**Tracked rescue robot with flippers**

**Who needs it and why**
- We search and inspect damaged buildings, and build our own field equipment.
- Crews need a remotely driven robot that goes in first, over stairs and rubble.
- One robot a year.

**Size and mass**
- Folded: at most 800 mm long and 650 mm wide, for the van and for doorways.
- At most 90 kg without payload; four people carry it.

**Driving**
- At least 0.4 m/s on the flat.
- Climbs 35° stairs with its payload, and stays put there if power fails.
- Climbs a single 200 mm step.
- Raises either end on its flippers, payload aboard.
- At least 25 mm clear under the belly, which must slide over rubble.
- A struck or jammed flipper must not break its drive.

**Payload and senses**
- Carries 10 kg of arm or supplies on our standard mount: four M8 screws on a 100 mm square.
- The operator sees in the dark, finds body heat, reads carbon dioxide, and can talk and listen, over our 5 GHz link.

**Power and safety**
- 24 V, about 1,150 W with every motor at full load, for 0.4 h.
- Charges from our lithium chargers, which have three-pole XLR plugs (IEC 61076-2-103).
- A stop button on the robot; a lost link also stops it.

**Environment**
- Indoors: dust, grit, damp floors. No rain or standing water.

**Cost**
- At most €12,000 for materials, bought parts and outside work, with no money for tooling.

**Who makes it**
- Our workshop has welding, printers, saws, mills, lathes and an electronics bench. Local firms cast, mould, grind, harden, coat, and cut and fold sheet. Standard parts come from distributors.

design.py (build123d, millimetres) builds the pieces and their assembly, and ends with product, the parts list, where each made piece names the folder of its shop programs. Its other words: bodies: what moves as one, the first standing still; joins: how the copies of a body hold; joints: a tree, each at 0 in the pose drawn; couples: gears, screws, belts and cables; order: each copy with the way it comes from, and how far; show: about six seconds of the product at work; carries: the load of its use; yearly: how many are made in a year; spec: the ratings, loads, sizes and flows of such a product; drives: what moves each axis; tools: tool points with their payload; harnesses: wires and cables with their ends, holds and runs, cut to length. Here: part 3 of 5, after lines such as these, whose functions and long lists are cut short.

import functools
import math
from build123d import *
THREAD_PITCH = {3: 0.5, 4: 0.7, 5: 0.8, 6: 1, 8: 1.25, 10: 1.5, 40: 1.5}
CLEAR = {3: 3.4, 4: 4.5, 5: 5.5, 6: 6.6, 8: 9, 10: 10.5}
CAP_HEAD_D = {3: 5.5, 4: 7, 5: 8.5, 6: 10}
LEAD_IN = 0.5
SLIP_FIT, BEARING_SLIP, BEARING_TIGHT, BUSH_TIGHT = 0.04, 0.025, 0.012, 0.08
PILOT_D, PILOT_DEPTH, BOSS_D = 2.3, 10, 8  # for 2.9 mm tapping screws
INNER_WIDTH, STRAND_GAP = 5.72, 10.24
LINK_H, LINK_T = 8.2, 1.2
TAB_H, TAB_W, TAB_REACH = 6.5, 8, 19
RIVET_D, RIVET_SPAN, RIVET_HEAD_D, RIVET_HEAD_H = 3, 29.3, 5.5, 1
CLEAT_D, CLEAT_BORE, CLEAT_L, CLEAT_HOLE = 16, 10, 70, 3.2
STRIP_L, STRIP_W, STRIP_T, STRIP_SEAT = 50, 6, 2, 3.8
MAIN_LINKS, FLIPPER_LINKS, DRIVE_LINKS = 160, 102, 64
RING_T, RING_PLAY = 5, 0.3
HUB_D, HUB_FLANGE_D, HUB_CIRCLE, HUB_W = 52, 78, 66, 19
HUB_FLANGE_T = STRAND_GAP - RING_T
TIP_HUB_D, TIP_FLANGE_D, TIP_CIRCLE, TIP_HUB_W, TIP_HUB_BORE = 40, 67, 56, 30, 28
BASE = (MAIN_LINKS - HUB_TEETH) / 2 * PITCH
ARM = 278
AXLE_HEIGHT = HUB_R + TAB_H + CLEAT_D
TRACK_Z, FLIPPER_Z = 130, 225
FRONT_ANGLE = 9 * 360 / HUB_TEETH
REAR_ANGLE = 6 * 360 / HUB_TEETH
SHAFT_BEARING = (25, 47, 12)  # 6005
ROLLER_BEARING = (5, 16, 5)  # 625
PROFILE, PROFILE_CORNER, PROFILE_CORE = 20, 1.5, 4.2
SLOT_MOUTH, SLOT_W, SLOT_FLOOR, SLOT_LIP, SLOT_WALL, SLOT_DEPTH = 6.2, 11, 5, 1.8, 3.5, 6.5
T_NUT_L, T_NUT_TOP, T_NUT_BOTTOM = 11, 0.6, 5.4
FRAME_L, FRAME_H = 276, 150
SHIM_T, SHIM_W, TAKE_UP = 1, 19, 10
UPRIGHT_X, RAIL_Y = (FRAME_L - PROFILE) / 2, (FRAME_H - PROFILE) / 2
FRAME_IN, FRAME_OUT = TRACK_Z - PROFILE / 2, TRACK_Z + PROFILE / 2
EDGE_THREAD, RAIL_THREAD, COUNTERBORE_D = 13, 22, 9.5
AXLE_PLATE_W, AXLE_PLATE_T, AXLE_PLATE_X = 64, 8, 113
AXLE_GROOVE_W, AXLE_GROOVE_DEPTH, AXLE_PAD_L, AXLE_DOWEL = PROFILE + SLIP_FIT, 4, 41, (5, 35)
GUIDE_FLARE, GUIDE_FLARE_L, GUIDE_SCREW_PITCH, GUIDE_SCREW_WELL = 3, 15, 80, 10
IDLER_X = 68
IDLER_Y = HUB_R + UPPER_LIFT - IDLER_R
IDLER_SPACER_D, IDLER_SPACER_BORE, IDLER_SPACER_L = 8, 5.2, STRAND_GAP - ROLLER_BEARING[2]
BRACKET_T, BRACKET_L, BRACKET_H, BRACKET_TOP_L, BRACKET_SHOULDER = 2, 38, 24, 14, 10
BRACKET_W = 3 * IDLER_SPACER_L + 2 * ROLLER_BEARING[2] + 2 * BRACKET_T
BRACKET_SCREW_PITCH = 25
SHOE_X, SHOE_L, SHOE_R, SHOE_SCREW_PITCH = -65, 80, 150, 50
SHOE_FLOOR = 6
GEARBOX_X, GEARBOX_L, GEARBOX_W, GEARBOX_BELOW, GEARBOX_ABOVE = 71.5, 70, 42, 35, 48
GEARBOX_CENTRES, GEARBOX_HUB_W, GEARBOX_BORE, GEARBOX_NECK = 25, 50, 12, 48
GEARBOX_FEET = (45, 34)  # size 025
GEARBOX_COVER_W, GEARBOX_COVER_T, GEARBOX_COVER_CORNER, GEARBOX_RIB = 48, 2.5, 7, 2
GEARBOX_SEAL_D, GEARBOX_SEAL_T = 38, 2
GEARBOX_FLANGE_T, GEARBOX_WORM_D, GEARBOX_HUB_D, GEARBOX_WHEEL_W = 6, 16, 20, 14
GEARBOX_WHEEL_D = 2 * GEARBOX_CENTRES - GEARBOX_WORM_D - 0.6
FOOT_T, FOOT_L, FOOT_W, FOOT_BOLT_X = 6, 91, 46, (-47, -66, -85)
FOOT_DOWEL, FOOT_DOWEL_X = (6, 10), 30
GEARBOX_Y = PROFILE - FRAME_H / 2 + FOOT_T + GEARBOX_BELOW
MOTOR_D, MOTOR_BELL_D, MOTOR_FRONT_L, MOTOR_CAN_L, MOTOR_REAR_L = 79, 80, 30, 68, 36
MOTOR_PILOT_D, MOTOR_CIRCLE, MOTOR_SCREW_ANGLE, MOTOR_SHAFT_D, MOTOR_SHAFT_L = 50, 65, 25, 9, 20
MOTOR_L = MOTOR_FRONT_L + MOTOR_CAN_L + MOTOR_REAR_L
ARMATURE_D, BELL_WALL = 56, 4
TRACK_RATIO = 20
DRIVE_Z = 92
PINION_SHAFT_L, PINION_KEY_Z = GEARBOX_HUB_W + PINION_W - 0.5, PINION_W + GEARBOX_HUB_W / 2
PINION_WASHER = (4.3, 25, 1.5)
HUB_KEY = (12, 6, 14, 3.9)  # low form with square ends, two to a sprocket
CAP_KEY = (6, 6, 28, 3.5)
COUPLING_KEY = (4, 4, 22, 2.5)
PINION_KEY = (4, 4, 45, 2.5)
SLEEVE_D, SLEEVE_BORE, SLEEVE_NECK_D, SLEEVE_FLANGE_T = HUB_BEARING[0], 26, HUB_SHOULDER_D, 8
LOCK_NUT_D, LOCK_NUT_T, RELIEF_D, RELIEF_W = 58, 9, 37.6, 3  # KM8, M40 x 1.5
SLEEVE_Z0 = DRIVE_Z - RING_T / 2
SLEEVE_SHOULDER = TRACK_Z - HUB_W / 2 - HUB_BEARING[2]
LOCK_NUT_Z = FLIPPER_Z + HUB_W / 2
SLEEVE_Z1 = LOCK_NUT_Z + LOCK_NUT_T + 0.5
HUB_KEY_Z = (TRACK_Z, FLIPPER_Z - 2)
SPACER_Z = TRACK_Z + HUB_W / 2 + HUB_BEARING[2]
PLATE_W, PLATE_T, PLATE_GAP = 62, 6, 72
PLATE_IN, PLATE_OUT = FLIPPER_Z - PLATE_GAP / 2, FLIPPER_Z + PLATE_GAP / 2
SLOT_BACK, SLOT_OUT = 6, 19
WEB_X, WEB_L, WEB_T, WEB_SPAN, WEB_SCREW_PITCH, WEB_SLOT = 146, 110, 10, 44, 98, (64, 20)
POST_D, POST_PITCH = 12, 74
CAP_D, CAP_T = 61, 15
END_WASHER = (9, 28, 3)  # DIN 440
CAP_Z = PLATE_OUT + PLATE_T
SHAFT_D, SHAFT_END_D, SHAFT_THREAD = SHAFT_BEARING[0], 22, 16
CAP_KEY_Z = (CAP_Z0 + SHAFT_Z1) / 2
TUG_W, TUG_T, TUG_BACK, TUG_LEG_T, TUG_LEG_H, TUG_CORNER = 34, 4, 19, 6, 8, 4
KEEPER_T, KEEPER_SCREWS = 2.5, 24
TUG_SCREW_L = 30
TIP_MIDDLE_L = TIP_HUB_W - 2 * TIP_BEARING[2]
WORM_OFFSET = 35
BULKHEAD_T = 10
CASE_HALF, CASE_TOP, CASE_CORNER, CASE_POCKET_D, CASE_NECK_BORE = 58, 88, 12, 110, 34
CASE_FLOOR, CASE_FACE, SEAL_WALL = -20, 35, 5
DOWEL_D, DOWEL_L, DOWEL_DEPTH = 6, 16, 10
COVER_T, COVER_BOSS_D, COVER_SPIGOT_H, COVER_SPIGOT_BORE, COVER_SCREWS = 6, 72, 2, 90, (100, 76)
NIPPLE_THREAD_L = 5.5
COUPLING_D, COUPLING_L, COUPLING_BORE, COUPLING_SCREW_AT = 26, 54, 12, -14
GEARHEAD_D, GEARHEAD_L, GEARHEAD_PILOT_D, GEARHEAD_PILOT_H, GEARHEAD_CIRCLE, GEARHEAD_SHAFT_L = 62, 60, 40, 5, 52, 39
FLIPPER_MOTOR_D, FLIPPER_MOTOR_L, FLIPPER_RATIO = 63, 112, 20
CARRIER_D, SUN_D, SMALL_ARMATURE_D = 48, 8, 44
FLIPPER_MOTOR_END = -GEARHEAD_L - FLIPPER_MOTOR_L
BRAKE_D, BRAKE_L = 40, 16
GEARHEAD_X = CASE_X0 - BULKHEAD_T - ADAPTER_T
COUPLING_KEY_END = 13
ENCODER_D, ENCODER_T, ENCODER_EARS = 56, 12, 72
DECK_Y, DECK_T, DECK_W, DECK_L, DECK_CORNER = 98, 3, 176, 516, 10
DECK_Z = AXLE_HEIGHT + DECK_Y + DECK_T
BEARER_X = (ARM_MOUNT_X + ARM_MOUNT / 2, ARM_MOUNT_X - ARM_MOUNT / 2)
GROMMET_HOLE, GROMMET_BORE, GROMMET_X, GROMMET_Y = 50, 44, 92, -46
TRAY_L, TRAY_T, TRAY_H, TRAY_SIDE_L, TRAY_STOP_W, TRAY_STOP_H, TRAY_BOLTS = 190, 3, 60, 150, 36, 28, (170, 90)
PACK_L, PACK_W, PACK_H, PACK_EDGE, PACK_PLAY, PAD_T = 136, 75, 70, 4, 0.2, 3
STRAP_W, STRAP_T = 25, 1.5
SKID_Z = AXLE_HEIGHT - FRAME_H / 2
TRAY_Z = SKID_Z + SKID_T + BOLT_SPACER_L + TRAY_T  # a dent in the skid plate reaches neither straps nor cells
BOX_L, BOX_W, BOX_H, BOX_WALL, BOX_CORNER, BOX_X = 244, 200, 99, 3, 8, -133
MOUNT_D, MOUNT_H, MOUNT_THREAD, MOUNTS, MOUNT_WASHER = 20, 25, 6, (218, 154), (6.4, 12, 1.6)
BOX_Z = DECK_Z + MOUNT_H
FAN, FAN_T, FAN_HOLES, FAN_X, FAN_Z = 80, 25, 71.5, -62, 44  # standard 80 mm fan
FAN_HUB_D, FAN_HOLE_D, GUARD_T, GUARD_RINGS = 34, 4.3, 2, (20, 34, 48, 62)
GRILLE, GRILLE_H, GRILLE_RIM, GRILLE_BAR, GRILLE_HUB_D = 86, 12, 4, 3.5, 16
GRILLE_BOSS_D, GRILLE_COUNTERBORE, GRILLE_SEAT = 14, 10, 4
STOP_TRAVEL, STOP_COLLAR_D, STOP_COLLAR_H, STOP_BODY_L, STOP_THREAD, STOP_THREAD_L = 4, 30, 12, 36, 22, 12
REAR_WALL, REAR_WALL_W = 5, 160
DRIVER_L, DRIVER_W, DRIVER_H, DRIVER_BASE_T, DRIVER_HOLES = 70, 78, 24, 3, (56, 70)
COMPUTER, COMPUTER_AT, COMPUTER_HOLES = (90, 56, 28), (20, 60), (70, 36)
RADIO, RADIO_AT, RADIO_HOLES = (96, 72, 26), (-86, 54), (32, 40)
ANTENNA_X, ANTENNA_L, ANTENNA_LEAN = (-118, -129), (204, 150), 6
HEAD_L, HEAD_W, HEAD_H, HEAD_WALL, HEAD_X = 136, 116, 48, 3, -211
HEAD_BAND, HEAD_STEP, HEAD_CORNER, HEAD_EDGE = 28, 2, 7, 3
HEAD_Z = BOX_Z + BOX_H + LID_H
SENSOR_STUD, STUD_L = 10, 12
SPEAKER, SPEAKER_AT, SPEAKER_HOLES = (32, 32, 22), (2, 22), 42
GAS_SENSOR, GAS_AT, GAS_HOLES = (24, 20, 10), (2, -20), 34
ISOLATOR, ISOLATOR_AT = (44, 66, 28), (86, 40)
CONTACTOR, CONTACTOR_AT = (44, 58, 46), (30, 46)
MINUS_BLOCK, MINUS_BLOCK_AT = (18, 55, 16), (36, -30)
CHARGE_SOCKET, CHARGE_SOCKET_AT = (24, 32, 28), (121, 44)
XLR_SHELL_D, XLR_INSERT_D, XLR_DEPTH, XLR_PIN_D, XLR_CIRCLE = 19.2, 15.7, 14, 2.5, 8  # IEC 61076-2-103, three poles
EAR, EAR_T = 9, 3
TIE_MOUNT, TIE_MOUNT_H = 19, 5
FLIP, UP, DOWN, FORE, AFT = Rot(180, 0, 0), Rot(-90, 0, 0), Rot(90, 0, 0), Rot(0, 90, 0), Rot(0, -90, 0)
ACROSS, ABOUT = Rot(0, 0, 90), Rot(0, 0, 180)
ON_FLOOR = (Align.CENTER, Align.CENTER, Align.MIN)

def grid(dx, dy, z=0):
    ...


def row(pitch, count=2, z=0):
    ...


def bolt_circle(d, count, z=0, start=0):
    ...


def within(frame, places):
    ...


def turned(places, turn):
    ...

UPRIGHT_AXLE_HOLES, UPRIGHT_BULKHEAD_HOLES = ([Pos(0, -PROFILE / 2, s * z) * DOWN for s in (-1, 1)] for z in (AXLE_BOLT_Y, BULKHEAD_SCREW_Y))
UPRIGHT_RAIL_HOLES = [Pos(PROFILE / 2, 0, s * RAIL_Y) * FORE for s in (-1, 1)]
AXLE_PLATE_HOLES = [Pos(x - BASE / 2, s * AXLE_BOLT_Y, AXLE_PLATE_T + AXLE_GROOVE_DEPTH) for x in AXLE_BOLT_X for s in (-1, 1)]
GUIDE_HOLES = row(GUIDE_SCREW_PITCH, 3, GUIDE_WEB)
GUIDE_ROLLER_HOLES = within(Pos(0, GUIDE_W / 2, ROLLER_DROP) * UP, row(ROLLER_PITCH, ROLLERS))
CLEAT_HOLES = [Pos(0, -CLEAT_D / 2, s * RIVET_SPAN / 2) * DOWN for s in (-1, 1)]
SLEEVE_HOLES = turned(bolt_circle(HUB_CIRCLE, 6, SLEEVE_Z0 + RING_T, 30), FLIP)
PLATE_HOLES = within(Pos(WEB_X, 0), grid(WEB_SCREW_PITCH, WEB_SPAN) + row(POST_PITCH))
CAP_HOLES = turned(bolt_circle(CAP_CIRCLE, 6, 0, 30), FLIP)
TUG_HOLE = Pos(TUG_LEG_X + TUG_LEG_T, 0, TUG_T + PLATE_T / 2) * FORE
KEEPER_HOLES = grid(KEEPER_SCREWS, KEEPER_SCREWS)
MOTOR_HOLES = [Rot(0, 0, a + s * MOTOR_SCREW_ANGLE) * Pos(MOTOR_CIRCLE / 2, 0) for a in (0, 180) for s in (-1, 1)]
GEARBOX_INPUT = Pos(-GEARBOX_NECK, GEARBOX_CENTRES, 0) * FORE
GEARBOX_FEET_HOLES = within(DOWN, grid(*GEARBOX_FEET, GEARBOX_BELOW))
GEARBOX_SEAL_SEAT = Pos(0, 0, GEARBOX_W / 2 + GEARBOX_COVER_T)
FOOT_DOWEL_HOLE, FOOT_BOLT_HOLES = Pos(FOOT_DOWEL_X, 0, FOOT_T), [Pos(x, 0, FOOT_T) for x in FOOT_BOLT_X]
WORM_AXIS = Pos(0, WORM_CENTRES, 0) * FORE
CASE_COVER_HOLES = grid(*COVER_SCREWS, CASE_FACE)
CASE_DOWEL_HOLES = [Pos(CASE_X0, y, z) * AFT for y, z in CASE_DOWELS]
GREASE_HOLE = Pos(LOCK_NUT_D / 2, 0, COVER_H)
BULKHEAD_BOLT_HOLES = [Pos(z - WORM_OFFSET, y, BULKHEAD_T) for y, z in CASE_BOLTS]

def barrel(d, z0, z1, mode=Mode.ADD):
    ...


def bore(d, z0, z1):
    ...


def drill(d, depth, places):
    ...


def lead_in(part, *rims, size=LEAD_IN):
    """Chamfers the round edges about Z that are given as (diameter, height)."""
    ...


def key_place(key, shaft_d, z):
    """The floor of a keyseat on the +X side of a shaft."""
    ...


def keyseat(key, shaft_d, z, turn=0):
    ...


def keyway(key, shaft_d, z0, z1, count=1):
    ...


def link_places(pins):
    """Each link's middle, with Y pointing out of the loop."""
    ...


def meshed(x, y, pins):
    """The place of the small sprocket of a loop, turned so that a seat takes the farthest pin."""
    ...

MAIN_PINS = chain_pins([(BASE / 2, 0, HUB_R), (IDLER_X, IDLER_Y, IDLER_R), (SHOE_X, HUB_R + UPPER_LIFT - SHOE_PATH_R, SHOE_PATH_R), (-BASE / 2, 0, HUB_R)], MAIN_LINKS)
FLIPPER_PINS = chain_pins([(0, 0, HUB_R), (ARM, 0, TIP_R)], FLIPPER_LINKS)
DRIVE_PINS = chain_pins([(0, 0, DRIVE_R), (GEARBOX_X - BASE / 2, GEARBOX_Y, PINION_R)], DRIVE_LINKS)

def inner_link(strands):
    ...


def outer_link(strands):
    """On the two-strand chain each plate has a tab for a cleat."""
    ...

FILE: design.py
def make_chain(pins, strands):
    places, inner, outer = link_places(pins), inner_link(strands), outer_link(strands)
    with BuildPart() as chain:
        add([p * inner for p in places[::2]] + [p * outer for p in places[1::2]], clean=False)
    return chain.part


def make_cleat_rivet():
    """As set, through tab, hose and strip."""
    grip = LINK_T + STRIP_SEAT + STRIP_T
    with BuildPart() as rivet:
        barrel(RIVET_D, -grip, 0)
        barrel(RIVET_HEAD_D, 0, RIVET_HEAD_H)
        barrel(1.5 * RIVET_D, -grip - 2 * RIVET_HEAD_H, -grip)
    return rivet.part


# Track motor, with its flange at z = 0, and its worm gearbox, about the output axis

def make_gearbox_housing():
    with BuildPart() as housing:
        with BuildSketch():
            with Locations((0, (GEARBOX_ABOVE - GEARBOX_BELOW) / 2)):
                RectangleRounded(GEARBOX_L, GEARBOX_ABOVE + GEARBOX_BELOW, 5)
        extrude(amount=GEARBOX_W / 2, both=True)
        with Locations(*[Pos(0, GEARBOX_ABOVE - y, s * GEARBOX_W / 2) for y in (6, 12, 18) for s in (-1, 1)]):
            Box(GEARBOX_L - 10, 3, 2 * GEARBOX_RIB, mode=Mode.SUBTRACT)
        with BuildSketch():
            RectangleRounded(GEARBOX_COVER_W, GEARBOX_COVER_W, GEARBOX_COVER_CORNER, rotation=45)
        extrude(amount=-GEARBOX_W / 2 - GEARBOX_RIB)
        with Locations(GEARBOX_INPUT):
            barrel(MOTOR_BELL_D, 0, GEARBOX_FLANGE_T)
            barrel(GEARBOX_W - 2, 0, GEARBOX_NECK)
            barrel(30, 0, GEARBOX_NECK + GEARBOX_L / 2 + 4)
            bore(MOTOR_PILOT_D + 2 * SLIP_FIT, 0, 3)
            bore(GEARBOX_WORM_D + 0.1, 0, GEARBOX_NECK + GEARBOX_L / 2)
        bore(GEARBOX_WHEEL_D + 2, -GEARBOX_WHEEL_W / 2 - 0.2, GEARBOX_W / 2)
        bore(GEARBOX_HUB_D + 0.1, -GEARBOX_W, 0)
        drill(CLEAR[5], GEARBOX_FLANGE_T, within(GEARBOX_INPUT * Pos(0, 0, GEARBOX_FLANGE_T), MOTOR_HOLES))
        drill(5, EDGE_THREAD, GEARBOX_FEET_HOLES)
    return housing.part


def make_gearbox_cover():
    with BuildPart() as lid:
        with BuildSketch(Plane.XY.offset(GEARBOX_W / 2)):
            RectangleRounded(GEARBOX_COVER_W, GEARBOX_COVER_W, GEARBOX_COVER_CORNER, rotation=45)
        extrude(amount=GEARBOX_COVER_T)
        barrel(GEARBOX_WHEEL_D + 2, GEARBOX_WHEEL_W / 2 + 0.2, GEARBOX_W / 2)
        bore(GEARBOX_HUB_D + 0.1, 0, GEARBOX_W)
        drill(GEARBOX_SEAL_D, GEARBOX_SEAL_T, [GEARBOX_SEAL_SEAT])
        with Locations(*bolt_circle(GEARBOX_COVER_W + 2, 4, GEARBOX_W / 2 + GEARBOX_COVER_T)):
            barrel(CAP_HEAD_D[4], 0, GEARBOX_COVER_T)
            bore(3, 0.5, GEARBOX_COVER_T)
    return lid.part


def make_gearbox_worm():
    # Worm and wheel of the bought gearbox are drawn without their teeth
    with BuildPart() as worm:
        barrel(GEARBOX_WORM_D, 3, GEARBOX_NECK + GEARBOX_L / 2 - 0.2)
        extrude(motor_shaft_sketch(), MOTOR_SHAFT_L + 1, mode=Mode.SUBTRACT)
    return worm.part


def make_gearbox_wheel():
    with BuildPart() as wheel:
        Cylinder(GEARBOX_WHEEL_D / 2, GEARBOX_WHEEL_W)
        Cylinder(GEARBOX_HUB_D / 2, GEARBOX_HUB_W)
        Hole(GEARBOX_BORE / 2)
        keyway(PINION_KEY, GEARBOX_BORE, -GEARBOX_HUB_W / 2, GEARBOX_HUB_W / 2)
    return wheel.part


def motor_shaft_sketch():
    """Round with a flat."""
    with BuildSketch() as shaft:
        Circle(MOTOR_SHAFT_D / 2)
        with Locations((MOTOR_SHAFT_D / 2, 0)):
            Rectangle(2, MOTOR_SHAFT_D, mode=Mode.SUBTRACT)
    return shaft.sketch


def make_track_motor_front():
    with BuildPart() as bell:
        barrel(MOTOR_BELL_D, -MOTOR_FRONT_L, 0)
        barrel(MOTOR_PILOT_D, 0, 2.5)
        lead_in(bell, (MOTOR_BELL_D, -MOTOR_FRONT_L), (MOTOR_BELL_D, 0), size=1)
        bore(ARMATURE_D, -MOTOR_FRONT_L, -MOTOR_FRONT_L / 2)
        Hole(MOTOR_SHAFT_D / 2 + 0.05)
        drill(5, EDGE_THREAD, MOTOR_HOLES)
    return bell.part


def make_track_motor_can():
    with BuildPart() as can:
        barrel(MOTOR_D, -MOTOR_FRONT_L - MOTOR_CAN_L, -MOTOR_FRONT_L)
        bore(ARMATURE_D + 2, -MOTOR_L, 0)
    return can.part


def make_track_motor_rear():
    """Holds the brushes, under two caps, the brake and the encoder."""
    with BuildPart() as bell:
        barrel(MOTOR_BELL_D, -MOTOR_L, MOTOR_REAR_L - MOTOR_L)
        fillet(bell.edges().group_by(Axis.Z)[0], BELL_WALL)
        with Locations(Pos(0, 0, MOTOR_REAR_L / 2 - MOTOR_L) * Rot(0, 0, -50) * FORE):
            for s in (-1, 1):
                bore(14, s * (MOTOR_BELL_D / 2 - 3), s * MOTOR_BELL_D)
        bore(MOTOR_BELL_D - 4 * BELL_WALL, 3 * BELL_WALL - MOTOR_L, 0)
        bore(MOTOR_SHAFT_D + 0.1, BELL_WALL - MOTOR_L, 0)
        socket("JST XH 7", TRACK_MOTOR_PORT)
    return bell.part


def make_track_motor_rotor():
    with BuildPart() as rotor:
        barrel(MOTOR_SHAFT_D, BELL_WALL + 0.2 - MOTOR_L, 3)
        extrude(motor_shaft_sketch(), MOTOR_SHAFT_L)
        barrel(ARMATURE_D, 1 - MOTOR_FRONT_L - MOTOR_CAN_L, -1 - MOTOR_FRONT_L)
        barrel(ARMATURE_D / 2, 4 * BELL_WALL - MOTOR_L, -0.2 - MOTOR_FRONT_L / 2)
    return rotor.part


# Flipper gearmotor, with its flange at z = 0

def make_gearhead_housing():
    with BuildPart() as housing:
        barrel(GEARHEAD_D, -GEARHEAD_L, 0)
        barrel(GEARHEAD_PILOT_D - SLIP_FIT, 0, GEARHEAD_PILOT_H)
        lead_in(housing, (GEARHEAD_PILOT_D - SLIP_FIT, GEARHEAD_PILOT_H))
        bore(CARRIER_D + 1, -GEARHEAD_L, -GEARHEAD_L / 3)
        Hole(COUPLING_BORE / 2 + 0.05)
        drill(5, EDGE_THREAD, bolt_circle(GEARHEAD_CIRCLE, 4, 0, 45))
    return housing.part


def make_gearhead_carrier():
    with BuildPart() as carrier:
        barrel(CARRIER_D, 0.2 - GEARHEAD_L, -0.2 - GEARHEAD_L / 3)
        barrel(COUPLING_BORE - SLIP_FIT, -GEARHEAD_L / 2, GEARHEAD_SHAFT_L)
        lead_in(carrier, (COUPLING_BORE - SLIP_FIT, GEARHEAD_SHAFT_L))
        bore(SUN_D + 1, -GEARHEAD_L, 2 * SUN_D + 1 - GEARHEAD_L)
        keyseat(COUPLING_KEY, COUPLING_BORE, GEARHEAD_SHAFT_L - COUPLING_KEY_END)
    return carrier.part


def make_flipper_motor():
    with BuildPart() as motor:
        barrel(FLIPPER_MOTOR_D, FLIPPER_MOTOR_END, -GEARHEAD_L)
        fillet(motor.edges().group_by(Axis.Z)[0], BELL_WALL / 2)
        bore(SMALL_ARMATURE_D + 2, FLIPPER_MOTOR_END + 3 * BELL_WALL, -GEARHEAD_L - 2 * BELL_WALL)
        bore(SUN_D + 0.1, FLIPPER_MOTOR_END, 0)
    return motor.part


def make_flipper_brake():
    with BuildPart() as brake:
        barrel(BRAKE_D, FLIPPER_MOTOR_END - BRAKE_L, FLIPPER_MOTOR_END)
        lead_in(brake, (BRAKE_D, FLIPPER_MOTOR_END - BRAKE_L), size=1)
        bore(SUN_D + 0.1, FLIPPER_MOTOR_END - BRAKE_L + BELL_WALL, 0)
        socket("JST XH 2", BRAKE_PORT)
    return brake.part


def make_flipper_motor_rotor():
    with BuildPart() as rotor:
        barrel(SUN_D, FLIPPER_MOTOR_END - BRAKE_L + BELL_WALL + 0.2, 2 * SUN_D - GEARHEAD_L)
        barrel(SMALL_ARMATURE_D / 2, FLIPPER_MOTOR_END + 4 * BELL_WALL, -GEARHEAD_L - 2 * BELL_WALL - 0.2)
        barrel(SMALL_ARMATURE_D, FLIPPER_MOTOR_END + 8 * BELL_WALL, -GEARHEAD_L - 3 * BELL_WALL)
    return rotor.part


def make_angle_encoder():
    with BuildPart() as case:
        barrel(ENCODER_D, 0, ENCODER_T)
        with BuildSketch():
            SlotCenterToCenter(ENCODER_EARS, EAR + 1, rotation=90)
        extrude(amount=EAR_T)
        with Locations(ANGLE_PORT):
            Box(ENCODER_T + 2, ENCODER_T, 2 * EAR_T, align=(Align.CENTER, Align.CENTER, Align.MAX))
        socket("JST XH 3", ANGLE_PORT)
        bore(SHAFT_D + 8.2, 0, ENCODER_T)
        bore(ENCODER_D - 9, 2.8, ENCODER_T - 2.8)
        drill(CLEAR[4], EAR_T, within(Rot(0, 0, 90), row(ENCODER_EARS, 2, EAR_T)))
    return case.part


def make_encoder_ring():
    with BuildPart() as ring:
        barrel(SHAFT_D + 8, 1, ENCODER_T)
        barrel(ENCODER_D - 10, 3, ENCODER_T - 3)
        bore(SHAFT_D, 0, ENCODER_T)
    return ring.part


# Sockets, terminals and leads of the bought units: Z is the way out, X the row of pins
SOCKET_SIZES = {"RJ45": (11.9, 6.9, 13.2), "USB-A": (12.5, 5.1, 12.2), "JST PH 2": (6.2, 4.9, 4.7), "JST SH 4": (6.4, 3.4, 4),
                **{f"JST XH {pins}": (2.5 * pins + 2.7, 6.1, 5.2) for pins in (2, 3, 4, 5, 7)}}
TERMINAL_PITCH, TERMINAL_D, TERMINAL_DEPTH = 9, 5, 8
PACK_PORT = Pos(PACK_L / 2, -PACK_W / 3 + 1, PACK_H / 2) * FORE
ISOLATOR_OUT, ISOLATOR_AUX, ISOLATOR_CHARGE = (Pos(x, y, ISOLATOR[2]) for x, y in ((-10, 25), (10, 25), (10, -25)))
ISOLATOR_INS = within(ABOUT * ISOLATOR_AUX, row(TERMINAL_PITCH))[::-1]
CHARGE_TERMINALS, CHARGE_PITCH = Pos(0, -CHARGE_SOCKET[1] / 2, 9) * DOWN, 6
CONTACTOR_IN, *CONTACTOR_OUTS = (Pos(x, y, CONTACTOR[2]) for x, y in ((0, 19), (10, -19), (-10, -19)))
COIL_PORT = Pos(-CONTACTOR[0] / 2, 14, CONTACTOR[2] - 5) * AFT * ACROSS
MINUS_WAYS = within(ACROSS, row(TERMINAL_PITCH, 6, MINUS_BLOCK[2]))
MINUS_OUTS, MINUS_INS, MINUS_CHARGE, MINUS_AUX = MINUS_WAYS[0:4:3], MINUS_WAYS[1:3], *MINUS_WAYS[4:]
DRIVER_FLIPPER, DRIVER_SUPPLY, DRIVER_TRACK = (Pos(DRIVER_L / 2, 2.3 * k * TERMINAL_PITCH, 14) * FORE * ACROSS for k in (1, 0, -1))
DRIVER_PORT = Pos(8 - DRIVER_L / 2, -18, DRIVER_H) * ACROSS
COMPUTER_POWER, COMPUTER_AUDIO, COMPUTER_USB = (Pos(-COMPUTER[0] / 2, y, COMPUTER[2] / 2 + 2) * AFT for y in (-10, 4, 18))
COMPUTER_LAN = Pos(COMPUTER[0] / 2 - 10, 19, COMPUTER[2])
RADIO_LAN = Pos(RADIO[0] / 2, 5, RADIO[2] / 2) * FORE
FAN_LEAD = Pos(FAN / 2, -FAN / 4, FAN_T - 6) * FORE
STOP_TERMINALS = Pos(0, 0, -STOP_BODY_L) * FLIP * ACROSS
STUD_PORT = Pos(0, 0, -STUD_L) * FLIP
SPEAKER_PORT = Pos(-SPEAKER[0] / 2, 0, 14) * AFT * ACROSS
GAS_PORT = Pos(0, -GAS_SENSOR[1] / 2, GAS_SENSOR[2] / 2) * DOWN
TRACK_MOTOR_LEAD = Pos(0, 0, MOTOR_REAR_L / 2 - MOTOR_L) * Rot(0, 0, 205) * Pos(MOTOR_BELL_D / 2, 0) * FORE
TRACK_MOTOR_PORT = Pos(MOTOR_BELL_D / 2, 0, 8 - MOTOR_L) * FORE * ACROSS
FLIPPER_MOTOR_LEAD = Rot(0, 0, 45) * Pos(0, -(BRAKE_D + FLIPPER_MOTOR_D) / 4, FLIPPER_MOTOR_END) * FLIP
BRAKE_PORT = Pos(0, -BRAKE_D / 2, FLIPPER_MOTOR_END - BRAKE_L / 2) * DOWN
ANGLE_PORT = Pos(-ENCODER_D / 2 - EAR_T, 0, ENCODER_T / 2) * AFT * ACROSS


# Electrics

def socket(kind, *ports):
    with Locations(*ports):
        Box(*SOCKET_SIZES[kind], align=(Align.CENTER, Align.CENTER, Align.MAX), mode=Mode.SUBTRACT)


def terminals(count, *ports):
    drill(TERMINAL_D, TERMINAL_DEPTH, [p for port in ports for p in within(port, row(TERMINAL_PITCH, count))])


def block(size, corner=3):
    """A case with rounded upright edges, standing on z = 0."""
    extrude(rounded_sketch(size[0], size[1], corner), size[2])


def rounded_sketch(length, width, corner):
    with BuildSketch() as outline:
        RectangleRounded(length, width, corner)
    return outline.sketch


def ears(span, angle):
    """Two lugs for 3 mm screws."""
    extrude(Rot(0, 0, angle) * rounded_sketch(span + EAR, EAR + 3, 3), EAR_T)
    drill(CLEAR[3], EAR_T, within(Rot(0, 0, angle), row(span, 2, EAR_T)))

def make_battery():
    with BuildPart() as pack:
        Box(PACK_L, PACK_W, PACK_H, align=ON_FLOOR)
        fillet(pack.edges(), PACK_EDGE)
    return pack.part


def make_battery_strap():
    with BuildPart() as strap:
        with BuildSketch(Plane.XZ):
            with Locations((0, (PACK_H - TRAY_T) / 2)):
                RectangleRounded(PACK_L + 2 * STRAP_T, PACK_H + TRAY_T + 2 * STRAP_T, STRAP_T)
                Rectangle(PACK_L, PACK_H + TRAY_T, mode=Mode.SUBTRACT)
        extrude(amount=STRAP_W / 2, both=True)
    return strap.part


def make_grommet():
    with BuildPart() as grommet:
        barrel(GROMMET_HOLE, 0, DECK_T)
        for z in (-1.2, DECK_T):
            barrel(GROMMET_HOLE + 6, z, z + 1.2)
        bore(GROMMET_BORE, -DECK_T, 2 * DECK_T)
        lead_in(grommet, (GROMMET_BORE, -1.2), (GROMMET_BORE, DECK_T + 1.2), size=1)
    return grommet.part


def make_rubber_mount():
    with BuildPart() as mount:
        barrel(MOUNT_D, 0, MOUNT_H)
        drill(6, MOUNT_THREAD, [Pos(0, 0, MOUNT_H), FLIP])
    return mount.part


def make_tie_mount():
    with BuildPart() as mount:
        block((TIE_MOUNT, TIE_MOUNT, 1.5), 2)
        Box(9, 9, TIE_MOUNT_H, align=ON_FLOOR)
        with Locations((0, 0, 1.5)):
            Box(5, 9, 2, align=ON_FLOOR, mode=Mode.SUBTRACT)
    return mount.part


def make_isolator():
    with BuildPart() as isolator:
        block(ISOLATOR)
        ears(ISOLATOR[1] + EAR, 90)
        bore(8.1, ISOLATOR[2] - 10, ISOLATOR[2])
        terminals(2, ISOLATOR_OUT, ISOLATOR_AUX, ISOLATOR_CHARGE)
        terminals(1, *ISOLATOR_INS)
    return isolator.part


def make_isolator_knob():
    with BuildPart() as knob:
        barrel(8, -9.8, 1)
        barrel(32, 0.2, 6)
        extrude(Pos(0, 0, 6) * rounded_sketch(32, 9, 4), 12)
    return knob.part


def make_contactor():
    with BuildPart() as contactor:
        block(CONTACTOR)
        ears(CONTACTOR[1] + EAR, 90)
        block((CONTACTOR[0] - 8, 16, CONTACTOR[2] + 6))
        terminals(2, CONTACTOR_IN)
        terminals(1, *CONTACTOR_OUTS)
        socket("JST XH 2", COIL_PORT)
    return contactor.part


def make_minus_block():
    with BuildPart() as minus:
        block(MINUS_BLOCK, 2)
        ears(MINUS_BLOCK[1] + EAR, 90)
        terminals(1, *MINUS_WAYS)
    return minus.part


def make_charge_socket():
    top = CHARGE_SOCKET[2]
    with BuildPart() as inlet:
        block(CHARGE_SOCKET, 2)
        ears(CHARGE_SOCKET[1] + EAR, 90)
        bore(XLR_SHELL_D, top - XLR_DEPTH, top)
        barrel(XLR_INSERT_D, top - XLR_DEPTH, top)
        drill(XLR_PIN_D, XLR_DEPTH, bolt_circle(XLR_CIRCLE, 4, top)[:3])
        drill(CHARGE_PITCH / 2, TERMINAL_DEPTH, within(CHARGE_TERMINALS, row(CHARGE_PITCH, 3)))
    return inlet.part


def make_motor_driver():
    """Its terminals face +X."""
    width = DRIVER_HOLES[1] - BOSS_D
    with BuildPart() as driver:
        block((DRIVER_L, DRIVER_W, DRIVER_BASE_T))
        Box(DRIVER_L, width, DRIVER_H, align=ON_FLOOR)
        with Locations(*within(Rot(0, 0, 90), row(7, 8, DRIVER_H))):
            Box(4, DRIVER_L - 30, DRIVER_H, mode=Mode.SUBTRACT)
        drill(CLEAR[3], DRIVER_BASE_T, grid(*DRIVER_HOLES, DRIVER_BASE_T))
        terminals(2, DRIVER_FLIPPER, DRIVER_SUPPLY, DRIVER_TRACK)
        socket("JST XH 5", DRIVER_PORT)
    return driver.part


def make_computer():
    with BuildPart() as computer:
        block(COMPUTER)
        with Locations(*row(6, 9, COMPUTER[2])):
            Box(3, COMPUTER[1] - 24, 8, mode=Mode.SUBTRACT)
        drill(3, 6, turned(grid(*COMPUTER_HOLES), FLIP))
        for kind, port in (("JST XH 4", COMPUTER_POWER), ("JST XH 2", COMPUTER_AUDIO), ("USB-A", COMPUTER_USB), ("RJ45", COMPUTER_LAN)):
            socket(kind, port)
    return computer.part


ANTENNA_SOCKETS = [Pos(x - RADIO_AT[0], -RADIO[1] / 2, z) * DOWN for x, z in zip(ANTENNA_X, (RADIO[2] - 7, 7))]
SMA_D, SMA_PITCH, SMA_L = 6.35, 0.706, 6  # RP-SMA, 1/4-36


def make_radio():
    with BuildPart() as radio:
        block(RADIO)
        fillet(radio.edges().group_by(Axis.Z)[-1], 2)
        with Locations(*ANTENNA_SOCKETS):
            barrel(SMA_D, -1, SMA_L)
        drill(3, 6, turned(grid(*RADIO_HOLES), FLIP))
        socket("RJ45", RADIO_LAN)
    return radio.part


def make_antenna(length):
    """A flat blade above a knuckle, leaning rearward."""
    foot_d, knuckle, blade = 10, 24, (20, 7)
    with BuildPart() as antenna:
        barrel(foot_d, 0, knuckle)
        lean = Plane(Pos(0, 0, knuckle - 2) * Rot(0, -ANTENNA_LEAN, 0))
        with BuildSketch(lean):
            RectangleRounded(*blade, 3)
        with BuildSketch(lean.offset(length - knuckle)):
            RectangleRounded(blade[0] - 3, blade[1] - 2, 2)
        loft()
        bore(SMA_D, 0, SMA_L + 1)
    return antenna.part


def make_fan_frame():
    with BuildPart() as frame:
        block((FAN, FAN, FAN_T), 4)
        bore(FAN - 4, 0, FAN_T)
        barrel(FAN_HUB_D, FAN_T - 3, FAN_T)
        barrel(8, 6, FAN_T)
        with Locations(*bolt_circle(FAN / 2, 4, FAN_T - 3, 45)):
            Box(FAN / 2, 3, 3, align=ON_FLOOR)
        drill(FAN_HOLE_D, FAN_T, grid(FAN_HOLES, FAN_HOLES, FAN_T))
    return frame.part


def make_finger_guard():
    with BuildPart() as guard:
        with BuildSketch():
            RectangleRounded(FAN, FAN, 4)
            Circle(FAN / 2 - 2, mode=Mode.SUBTRACT)
            for d in GUARD_RINGS[::-1]:
                Circle((d + GUARD_T) / 2)
                Circle((d - GUARD_T) / 2, mode=Mode.SUBTRACT)
            for angle in (45, -45):
                Rectangle(FAN, GUARD_T, rotation=angle)
        extrude(amount=GUARD_T)
        drill(5, GUARD_T, grid(FAN_HOLES, FAN_HOLES, GUARD_T))
    return guard.part


def make_filter_mat():
    """Lies in the grille, between its bars and the wall."""
    side = GRILLE - 2 * GRILLE_RIM - 1
    with BuildPart() as mat:
        with BuildSketch():
            Rectangle(side, side)
            with Locations(*grid(FAN_HOLES, FAN_HOLES)):
                Circle(GRILLE_BOSS_D / 2 + 0.5, mode=Mode.SUBTRACT)
        extrude(amount=GRILLE_H - BOX_WALL)
    return mat.part


def make_fan_rotor():
    """Blows toward the frame's struts, and so into the box."""
    with BuildPart() as rotor:
        with Locations(*turned(bolt_circle(FAN / 2 + 10, 7, FAN_T / 2 - 1), Rot(-40, 0, 0))):
            Box(FAN / 2 - 14, 22, 1.2)
        barrel(FAN - 6, 2, FAN_T - 3.2, Mode.INTERSECT)
        barrel(FAN_HUB_D, 2, FAN_T - 3.2)
        bore(8.1, 5.8, FAN_T)
    return rotor.part


def make_stop_switch():
    with BuildPart() as switch:
        barrel(STOP_THREAD, -STOP_THREAD_L, 0)
        barrel(STOP_COLLAR_D, 0, STOP_COLLAR_H)
        bore(16.2, 0, STOP_COLLAR_H)
    return switch.part


def make_stop_contact_block():
    """Screws onto the switch from inside, and clamps the wall."""
    with BuildPart() as contacts:
        barrel(STOP_COLLAR_D, -STOP_THREAD_L - 2, -REAR_WALL)
        with Locations((0, 0, -STOP_BODY_L)):
            Box(20, STOP_COLLAR_D, STOP_BODY_L - STOP_THREAD_L - 2, align=ON_FLOOR)
        bore(STOP_THREAD, -STOP_THREAD_L - 1, 0)
        terminals(2, STOP_TERMINALS)
    return contacts.part


def make_stop_button():
    z0 = STOP_COLLAR_H + STOP_TRAVEL
    with BuildPart() as button:
        barrel(40, z0, z0 + 14)
        fillet(button.edges().group_by(Axis.Z)[-1], 8)
        barrel(16, STOP_TRAVEL, z0)
    return button.part


def make_stud_sensor(d, height, lens_d, plug):
    """A round lamp or camera on a hollow M10 stud."""
    with BuildPart() as sensor:
        barrel(d, 0, height)
        fillet(sensor.edges().group_by(Axis.Z)[-1], height / 3)
        barrel(SENSOR_STUD, -STUD_L, 0)
        bore(lens_d, height - 0.5, height)
        socket(plug, STUD_PORT)
    return sensor.part


def make_loudspeaker():
    with BuildPart() as speaker:
        block(SPEAKER)
        ears(SPEAKER_HOLES, 0)
        with Locations((0, 0, SPEAKER[2] - 4)):
            Cone(5, SPEAKER[0] / 2 - 2, 4, align=ON_FLOOR, mode=Mode.SUBTRACT)
        socket("JST XH 2", SPEAKER_PORT)
    return speaker.part


def make_gas_sensor():
    with BuildPart() as sensor:
        block(GAS_SENSOR)
        ears(GAS_HOLES, 0)
        bore(12, GAS_SENSOR[2] - 1, GAS_SENSOR[2])
        socket("JST XH 4", GAS_PORT)
    return sensor.part


# Stations: the frames at which sub-assemblies repeat. Right before left, front drive before rear drive.
SIDES = [Rot(0, 0, turn) * Pos(0, 0, AXLE_HEIGHT) * DOWN for turn in (0, 180)]
SIDE_NAMES, PAIR_NAMES = ["right", "left"], ["front", "rear"]
CORNERS = [side * Rot(0, 0, turn) * Pos(BASE / 2, 0) for side in SIDES for turn in (0, 180)]
CORNER_NAMES = ["right front", "right rear", "left rear", "left front"]
PAIRS = [(0, 3), (2, 1)]
FLIPPERS = [corner * Rot(0, 0, angle) for corner, angle in zip(CORNERS, (FRONT_ANGLE, -REAR_ANGLE, REAR_ANGLE, -FRONT_ANGLE))]
WHEELS = [corner * Pos(0, 0, z) for corner in CORNERS for z in (TRACK_Z, FLIPPER_Z)]
TIP_AXLES = turned(FLIPPERS, Pos(ARM, 0, FLIPPER_Z))
TIPS = turned(FLIPPERS, meshed(ARM, 0, FLIPPER_PINS) * Pos(0, 0, FLIPPER_Z))
PINIONS = turned(CORNERS[::2], meshed(GEARBOX_X - BASE / 2, GEARBOX_Y, DRIVE_PINS))
GEARBOXES = turned(SIDES, Pos(GEARBOX_X, GEARBOX_Y, TRACK_Z))
MOTORS = turned(GEARBOXES, GEARBOX_INPUT)
FEET = turned(GEARBOXES, Pos(0, -GEARBOX_BELOW - FOOT_T) * UP)
UPRIGHTS = turned(CORNERS, Pos(UPRIGHT_X - BASE / 2, 0, TRACK_Z) * UP)
GUIDES = turned(SIDES, Pos(0, -FRAME_H / 2, TRACK_Z) * DOWN)
ROLLER_AXES = [guide * hole for guide in GUIDES for hole in GUIDE_ROLLER_HOLES]
UPPER_RAILS = turned(SIDES, Pos(0, FRAME_H / 2, TRACK_Z) * UP)
IDLERS = turned(SIDES, Pos(IDLER_X, IDLER_Y, TRACK_Z))
BULKHEADS = turned(SIDES, Pos(UPRIGHT_X + BULKHEAD_T / 2, 0) * AFT)
CASES = turned(CORNERS[::2], Pos(0, 0, -WORM_OFFSET))
CLUTCHES = turned(FLIPPERS[::2], Pos(0, 0, -WORM_OFFSET))
WORMS = turned(CASES, WORM_AXIS)
GEARHEADS = turned(WORMS, Pos(0, 0, GEARHEAD_X))
BEARERS = [turn * Pos(x, 0, AXLE_HEIGHT + CASE_TOP) for turn, x in ((Rot(), BEARER_X[0]), (ABOUT, BEARER_X[0]), (Rot(), BEARER_X[1]))]
DECK, SKID, TRAY, BOX, HEAD = Pos(0, 0, DECK_Z), Pos(0, 0, SKID_Z), Pos(0, 0, TRAY_Z), Pos(BOX_X, 0, BOX_Z), Pos(HEAD_X, 0, HEAD_Z)
HEAD_SIDE = Pos(0, HEAD_STEP - HEAD_W / 2) * DOWN
BOTH_WAYS = [Rot(), FLIP]
RING_FACES = [turn * Pos(0, 0, HUB_FLANGE_T / 2) for turn in (Rot(), Rot(0, 180, 0))]
TUG_FACES = turned(BOTH_WAYS, Pos(0, 0, -PLATE_GAP / 2 - PLATE_T - TUG_T))

PIECES, PLACES = {}, {}
ALUMINIUM, SHEET, EXTRUSION = "aluminium 6061-T6", "aluminium 5052-H32", "aluminium 6063-T6"
C45, ALLOY, WEAR, BRONZE, ACETAL = "steel C45", "alloy steel 42CrMo4", "wear steel 450 HB", "phosphor bronze", "acetal (POM)"
BRIGHT, BLACK, BROWN, DARK, GREY, ZINC = "aluminium", "blackened steel", "#463733 paint", "#353431 paint", "#7b7d78 paint", "zinc steel"


def stand(name, stations, places):
    PLACES[name] = [within(station, places or [Location()]) for station in stations]


def made(name, material, finish, stations, *places):
    PIECES[name] = {"folder": name.lower().replace(" ", "_"), "material": material, "finish": finish}
    stand(name, stations, places)


def bought(name, what, stations, *places, **more):
    PIECES[name] = {"bought": what, **more}
    stand(name, stations, places)


def bearing(name, what, stations, *places, finish="steel"):
    for ring in ("inner", "outer"):
        bought(f"{name} {ring}", what, stations, *places, material="bearing steel 100Cr6", finish=finish)


def threads(m, depth, places, male=False, pitch=None):
    return [{"male": male, "d": m, "pitch": pitch or THREAD_PITCH[m], "from": tuple(p.position), "to": tuple((p * Pos(0, 0, -depth)).position)} for p in places]


def at_z(*heights):
    return [Pos(0, 0, z) for z in heights]


# Side frames
DOWEL = "ISO2338 {0}x{1}"
made("Rail", EXTRUSION, BRIGHT, SIDES, *[Pos(0, s * RAIL_Y, TRACK_Z) * FORE for s in (-1, 1)])
made("Upright", EXTRUSION, BRIGHT, UPRIGHTS)
made("Frame shim", "stainless steel 304", "stainless steel", UPRIGHTS, *turned(UPRIGHT_RAIL_HOLES, Pos(0, 0, -PROFILE - SHIM_T) * ACROSS))
bought("Frame screw", "ISO4762 M5x35", UPRIGHTS, *turned(UPRIGHT_RAIL_HOLES, Pos(0, 0, -SLOT_DEPTH)))
made("Axle plate", ALUMINIUM, BRIGHT, CORNERS, Pos(0, 0, FRAME_IN - AXLE_PLATE_T), Pos(0, 0, FRAME_OUT + AXLE_PLATE_T) * FLIP)
bought("Axle dowel", DOWEL.format(*AXLE_DOWEL), CORNERS, Pos(UPRIGHT_X - BASE / 2, 0, TRACK_Z - AXLE_DOWEL[1] / 2))
AXLE_BOLTS = within(Pos(0, 0, FRAME_OUT - AXLE_GROOVE_DEPTH), AXLE_PLATE_HOLES)
made("Bolt spacer", ALUMINIUM, BRIGHT, CORNERS, *within(Pos(0, 0, FRAME_IN - AXLE_PLATE_T), AXLE_PLATE_HOLES[2:]))
bought("Axle bolt", "ISO4762 M5x45", CORNERS, *AXLE_BOLTS, finish=BLACK)
bought("Axle nut", "ISO7040 M5", CORNERS, *turned(AXLE_BOLTS, Pos(0, 0, -PROFILE - 2 * AXLE_PLATE_T) * FLIP))

# Main tracks
made("Chain guide", ACETAL, "#e2ddd2 plastic", GUIDES)
bought("Guide screw", "ISO10642 M4x10", GUIDES, *GUIDE_HOLES)
bearing("Roller", "BEARING 625", ROLLER_AXES, Pos(0, 0, 1), finish=BLACK)
bought("Roller washer", "ISO7089 M5", ROLLER_AXES)
bought("Roller screw", "ISO7380 M5x16", ROLLER_AXES, Pos(0, 0, 1 + ROLLER_BEARING[2]), finish=BLACK)
made("Chain shoe", ACETAL, "black plastic", SIDES, Pos(SHOE_X, FRAME_H / 2, FRAME_IN))
bought("Shoe screw", "ISO4762 M5x12", UPPER_RAILS, *within(Pos(SHOE_X, 0), row(SHOE_SCREW_PITCH, 2, SHOE_FLOOR)))
made("Idler bracket", SHEET, BRIGHT, UPPER_RAILS, Pos(IDLER_X, 0))
bought("Bracket screw", "ISO7380 M5x8", UPPER_RAILS, *within(Pos(IDLER_X, 0), row(BRACKET_SCREW_PITCH, 2, BRACKET_T)))
bearing("Idler", "BEARING 625", IDLERS, *at_z(*[(s * STRAND_GAP - ROLLER_BEARING[2]) / 2 for s in (-1, 1)]))
made("Idler spacer", ALUMINIUM, BRIGHT, IDLERS, *at_z(*[k * STRAND_GAP - IDLER_SPACER_L / 2 for k in (-1, 0, 1)]))
bought("Idler bolt", "ISO4762 M5x40", IDLERS, Pos(0, 0, BRACKET_W / 2), finish=BLACK)
bought("Idler nut", "ISO7040 M5", IDLERS, Pos(0, 0, -BRACKET_W / 2) * FLIP)
for name, m, stations, places in (("Guide nut", 4, GUIDES, row(GUIDE_SCREW_PITCH, 3)), ("Foot nut", 5, FEET, turned(FOOT_BOLT_HOLES, Pos(0, 0, -FOOT_T))),
                                  ("Upper rail nut", 5, UPPER_RAILS, within(Pos(SHOE_X, 0), row(SHOE_SCREW_PITCH)) + within(Pos(IDLER_X, 0), row(BRACKET_SCREW_PITCH)))):
    bought(name, f"T-slot nut M{m} for 6 mm slots", stations, *places, material="steel", finish=ZINC, threads=threads(m, T_NUT_BOTTOM - T_NUT_TOP, at_z(-T_NUT_TOP)))
MAIN_LOOPS, FLIPPER_LOOPS = turned(SIDES, Pos(0, 0, TRACK_Z)), turned(FLIPPERS, Pos(0, 0, FLIPPER_Z))
TAB_CHAIN = "roller chain ISO 606 06B-2, {} links, K1 tabs on each outer link"
bought("Main chain", TAB_CHAIN.format(MAIN_LINKS), MAIN_LOOPS, material="steel", finish=BLACK)
bought("Flipper chain", TAB_CHAIN.format(FLIPPER_LINKS), FLIPPER_LOOPS, material="steel", finish=BLACK)
made("Cleat", "rubber EPDM", "#3a3735 rubber", [])
PLACES["Cleat"] = [within(loop, turned(link_places(pins)[1::2], Pos(0, TAB_H + CLEAT_D / 2)))
                   for loops, pins in ((MAIN_LOOPS, MAIN_PINS), (FLIPPER_LOOPS, FLIPPER_PINS)) for loop in loops]
made("Cleat strip", "stainless steel 304", "stainless steel", [])
PLACES["Cleat strip"] = [turned(cleats, Pos(0, STRIP_SEAT - CLEAT_D / 2) * UP * ACROSS) for cleats in PLACES["Cleat"]]
bought("Cleat rivet", "blind rivet ISO 15979 3x12", [], material="steel", finish=ZINC, set=True)
PLACES["Cleat rivet"] = [[cleat * hole * Pos(0, 0, LINK_T) for cleat in cleats for hole in CLEAT_HOLES] for cleats in PLACES["Cleat"]]

# Corner hubs
LOCK_NUT = "self-locking shaft nut KM8, M40x1.5"
LOCK_NUT_THREAD = threads(SLEEVE_D, LOCK_NUT_T, at_z(LOCK_NUT_T))
KEY = "parallel key DIN 6885 A {0}x{1}x{2}"
made("Hub sleeve", C45, BLACK, CORNERS)
bearing("Hub bearing", "ball bearing 6808-2RS, 40x52x7", CORNERS, *at_z(SLEEVE_SHOULDER, TRACK_Z + HUB_W / 2))
bought("Hub key", "parallel key DIN 6885-3 B {0}x{1}x{2}".format(*HUB_KEY), CORNERS, material="steel", finish="steel",
       *[turn * key_place(HUB_KEY, SLEEVE_D, z) for z in HUB_KEY_Z for turn in (Rot(), ABOUT)])
made("Sprocket hub", C45, BLACK, WHEELS)
made("Sprocket ring", WEAR, BLACK, WHEELS, *RING_FACES)
bought("Ring screw", "ISO10642 M5x10", WHEELS, *[p for face in RING_FACES for p in within(face, bolt_circle(HUB_CIRCLE, 3, RING_T))], finish=BLACK)
made("Hub spacer", C45, BLACK, CORNERS, Pos(0, 0, SPACER_Z))
bought("Hub nut", LOCK_NUT, CORNERS, Pos(0, 0, LOCK_NUT_Z), material="steel", finish=BLACK, threads=LOCK_NUT_THREAD)
bought("Shaft bush", "flanged steel-backed PTFE plain bearing 25x28x21.5", CORNERS, Pos(0, 0, SLEEVE_Z0) * FLIP, Pos(0, 0, SLEEVE_Z1), material="steel", finish=ZINC)

# Track drives
TRACK_MOTOR = "permanent-magnet DC motor 24 V 250 W, 3000 rpm, 0.8 N m, 13 A, with two-channel encoder, thermistor and spring-applied brake of 0.6 N m"
GEARBOX = f"worm gearbox size 025, {TRACK_RATIO}:1, 13 N m without end and 26 N m for moments, sealed, 12 mm keyed hollow output"
made("Drive sprocket", WEAR, BLACK, CORNERS[::2], Pos(0, 0, SLEEVE_Z0))
bought("Drive sprocket screw", "ISO7380 M5x12", CORNERS[::2], *turned(SLEEVE_HOLES, Pos(0, 0, RING_T)))
bought("Drive chain", f"roller chain ISO 606 06B-1, {DRIVE_LINKS} links", CORNERS[::2], Pos(0, 0, DRIVE_Z), material="steel", finish=BLACK)
made("Pinion shaft", ALLOY, BLACK, PINIONS, Pos(0, 0, SLEEVE_Z0))
bought("Pinion key", KEY.format(*PINION_KEY), PINIONS, key_place(PINION_KEY, GEARBOX_BORE, SLEEVE_Z0 + PINION_KEY_Z), material="steel", finish="steel")
bought("Pinion washer", "wide washer DIN 522, {0}x{1}x{2}".format(*PINION_WASHER), PINIONS, Pos(0, 0, TRACK_Z + GEARBOX_HUB_W / 2), material="steel", finish=BROWN)
bought("Pinion screw", "ISO7380 M4x12", PINIONS, Pos(0, 0, TRACK_Z + GEARBOX_HUB_W / 2 + PINION_WASHER[2]))
made("Gearbox foot", ALUMINIUM, BRIGHT, FEET)
bought("Foot dowel", DOWEL.format(*FOOT_DOWEL), FEET, FOOT_DOWEL_HOLE * Pos(0, 0, -FOOT_DOWEL[1] - LEAD_IN))
bought("Foot bolt", "ISO4017 M5x12", FEET, *FOOT_BOLT_HOLES)
bought("Gearbox screw", "ISO4762 M5x16", FEET, *turned(grid(*GEARBOX_FEET), FLIP))
bought("Gearbox housing", GEARBOX, GEARBOXES, material="aluminium A380", finish="#27407a paint", grams=450, threads=threads(5, EDGE_THREAD, GEARBOX_FEET_HOLES))
bought("Gearbox cover", GEARBOX, GEARBOXES, material="aluminium A380", finish="#8793ad paint", grams=60)
bought("Gearbox seal", GEARBOX, GEARBOXES, GEARBOX_SEAL_SEAT * FLIP, material="rubber NBR", finish="black rubber", grams=4)
bought("Gearbox worm", GEARBOX, MOTORS, material="steel", finish="steel", grams=120)
bought("Gearbox wheel", GEARBOX, PINIONS, Pos(0, 0, TRACK_Z), material=BRONZE, finish="bronze", grams=150)
bought("Track motor front", TRACK_MOTOR, MOTORS, material="aluminium A380", finish=BRIGHT, grams=260, threads=threads(5, EDGE_THREAD, MOTOR_HOLES))
bought("Track motor stator", TRACK_MOTOR, MOTORS, material="steel", finish="black paint", grams=850)
bought("Track motor rear", TRACK_MOTOR, MOTORS, material="aluminium A380", finish=BRIGHT, grams=260)
bought("Track motor rotor", TRACK_MOTOR, MOTORS, material="steel", finish="copper", grams=880)
bought("Motor screw", "ISO4762 M5x16", MOTORS, *within(Pos(0, 0, GEARBOX_FLANGE_T), MOTOR_HOLES))

# Flippers
made("Flipper shaft", ALLOY, BLACK, FLIPPERS[::2])
made("Inner plate", ALUMINIUM, BRIGHT, FLIPPERS, Pos(0, 0, PLATE_IN - PLATE_T))
made("Plate bush", BRONZE, "bronze", FLIPPERS, Pos(0, 0, PLATE_IN - PLATE_T))
made("Outer plate", ALUMINIUM, BRIGHT, FLIPPERS, Pos(0, 0, PLATE_OUT))
made("Flipper web", ALUMINIUM, BRIGHT, FLIPPERS, *[Pos(WEB_X, (s * WEB_SPAN + WEB_T) / 2, FLIPPER_Z) * DOWN for s in (-1, 1)])
made("Flipper post", ALUMINIUM, BRIGHT, FLIPPERS, *within(Pos(WEB_X, 0), row(POST_PITCH, 2, FLIPPER_Z)))
bought("Inner plate screw", "ISO7380 M5x16", FLIPPERS, *turned(PLATE_HOLES, Pos(0, 0, PLATE_IN - PLATE_T) * FLIP), finish=BLACK)
bought("Outer plate screw", "ISO7380 M5x16", FLIPPERS, *turned(PLATE_HOLES, Pos(0, 0, CAP_Z)), finish=BLACK)
made("Hub cap", C45, BROWN, FLIPPERS, Pos(0, 0, CAP_Z))
bought("Cap screw", "ISO4762 M5x14", FLIPPERS, *within(Pos(0, 0, PLATE_OUT), CAP_HOLES), finish=BLACK)
bought("Cap key", KEY.format(*CAP_KEY), FLIPPERS, *turned([Rot(), ABOUT], key_place(CAP_KEY, SHAFT_END_D, CAP_KEY_Z)), material="steel", finish="steel")
bought("End washer", "wide washer DIN 440, 9x28x3", FLIPPERS, Pos(0, 0, CAP_Z + CAP_T - END_WASHER[2]), material="steel", finish=BROWN)
bought("End screw", "ISO7380 M8x16", FLIPPERS, Pos(0, 0, CAP_Z + CAP_T), finish=ZINC)
made("Tip hub", C45, BLACK, TIPS)
made("Tip ring", WEAR, BLACK, TIPS, *RING_FACES)
bought("Tip ring screw", "ISO10642 M5x10", TIPS, *[p for face in RING_FACES for p in within(face, bolt_circle(TIP_CIRCLE, 3, RING_T))], finish=BLACK)
bearing("Tip bearing", "BEARING 6201", TIP_AXLES, *turned(BOTH_WAYS, Pos(0, 0, TIP_MIDDLE_L / 2)))
made("Tip axle", ALLOY, BLACK, TIP_AXLES)
made("Bearing spacer", ALUMINIUM, BRIGHT, TIP_AXLES, Pos(0, 0, -TIP_MIDDLE_L / 2))
made("Tip spacer", ALUMINIUM, BRIGHT, TIP_AXLES, *turned(BOTH_WAYS, Pos(0, 0, TIP_HUB_W / 2)))
made("Chain tug", "mild steel S235", GREY, TIP_AXLES, *TUG_FACES)
bought("Tug screw", f"ISO4026 M5x{TUG_SCREW_L}", TIP_AXLES, *turned(TUG_FACES, TUG_HOLE * Pos(0, 0, TUG_SCREW_L - TUG_LEG_T - SLOT_BACK)), finish=ZINC)
bought("Tug nut", "ISO4032 M5", TIP_AXLES, *turned(TUG_FACES, TUG_HOLE))
bought("Tip bolt", "ISO4017 M8x16", TIP_AXLES, *turned(TUG_FACES, FLIP))
made("Bolt keeper", "mild steel S235", GREY, TIP_AXLES, *turned(TUG_FACES, FLIP))
bought("Keeper screw", "ISO7380 M4x6", TIP_AXLES, *[p for face in TUG_FACES for p in within(face * FLIP * Pos(0, 0, KEEPER_T), KEEPER_HOLES)], finish=BLACK)

# Flipper drives
GEARMOTOR = f"DC motor 24 V 180 W, 3000 rpm, 10 A, with planetary gearbox 62 mm, {FLIPPER_RATIO}:1, and spring-applied brake of 0.3 N m"
ENCODER = "hollow-shaft magnetic absolute encoder, 25 mm bore, 5 V analogue"
made("Bulkhead", ALUMINIUM, BRIGHT, BULKHEADS)
bought("Bulkhead screw", "ISO4762 M5x25", UPRIGHTS, *turned(UPRIGHT_BULKHEAD_HOLES, Pos(0, 0, -SLOT_DEPTH)))
made("Worm case", ALUMINIUM, DARK, CASES)
bought("Case bolt", "ISO4762 M6x20", BULKHEADS, *BULKHEAD_BOLT_HOLES)
bought("Case dowel", DOWEL.format(DOWEL_D, DOWEL_L), CASES, *turned(CASE_DOWEL_HOLES, Pos(0, 0, 1 - DOWEL_DEPTH)))
# Cover and worm cap are set on liquid gasket, and the case is packed with grease; neither is drawn
made("Case cover", ALUMINIUM, DARK, CASES, Pos(0, 0, CASE_FACE))
bought("Cover screw", "ISO4762 M5x16", CASES, *turned(CASE_COVER_HOLES, Pos(0, 0, COVER_T)))
bought("Grease nipple", "grease nipple DIN 71412 A M6x1", CASES, Pos(0, 0, CASE_FACE) * GREASE_HOLE, material="steel", finish=ZINC, threads=threads(6, NIPPLE_THREAD_L, at_z(0), True))
CASE_SEATS = [Pos(0, 0, CASE_FLOOR) * FLIP, Pos(0, 0, CASE_FACE)]
bearing("Shaft bearing", "BEARING 6005", CASES, *CASE_SEATS)
bought("Shaft seal", "rotary shaft lip seal 25x35x4, NBR", CASES, *turned(CASE_SEATS, Pos(0, 0, SHAFT_BEARING[2] + LEAD_IN)), material="rubber NBR", finish="black rubber")
made("Clutch hub", C45, BLACK, CLUTCHES)
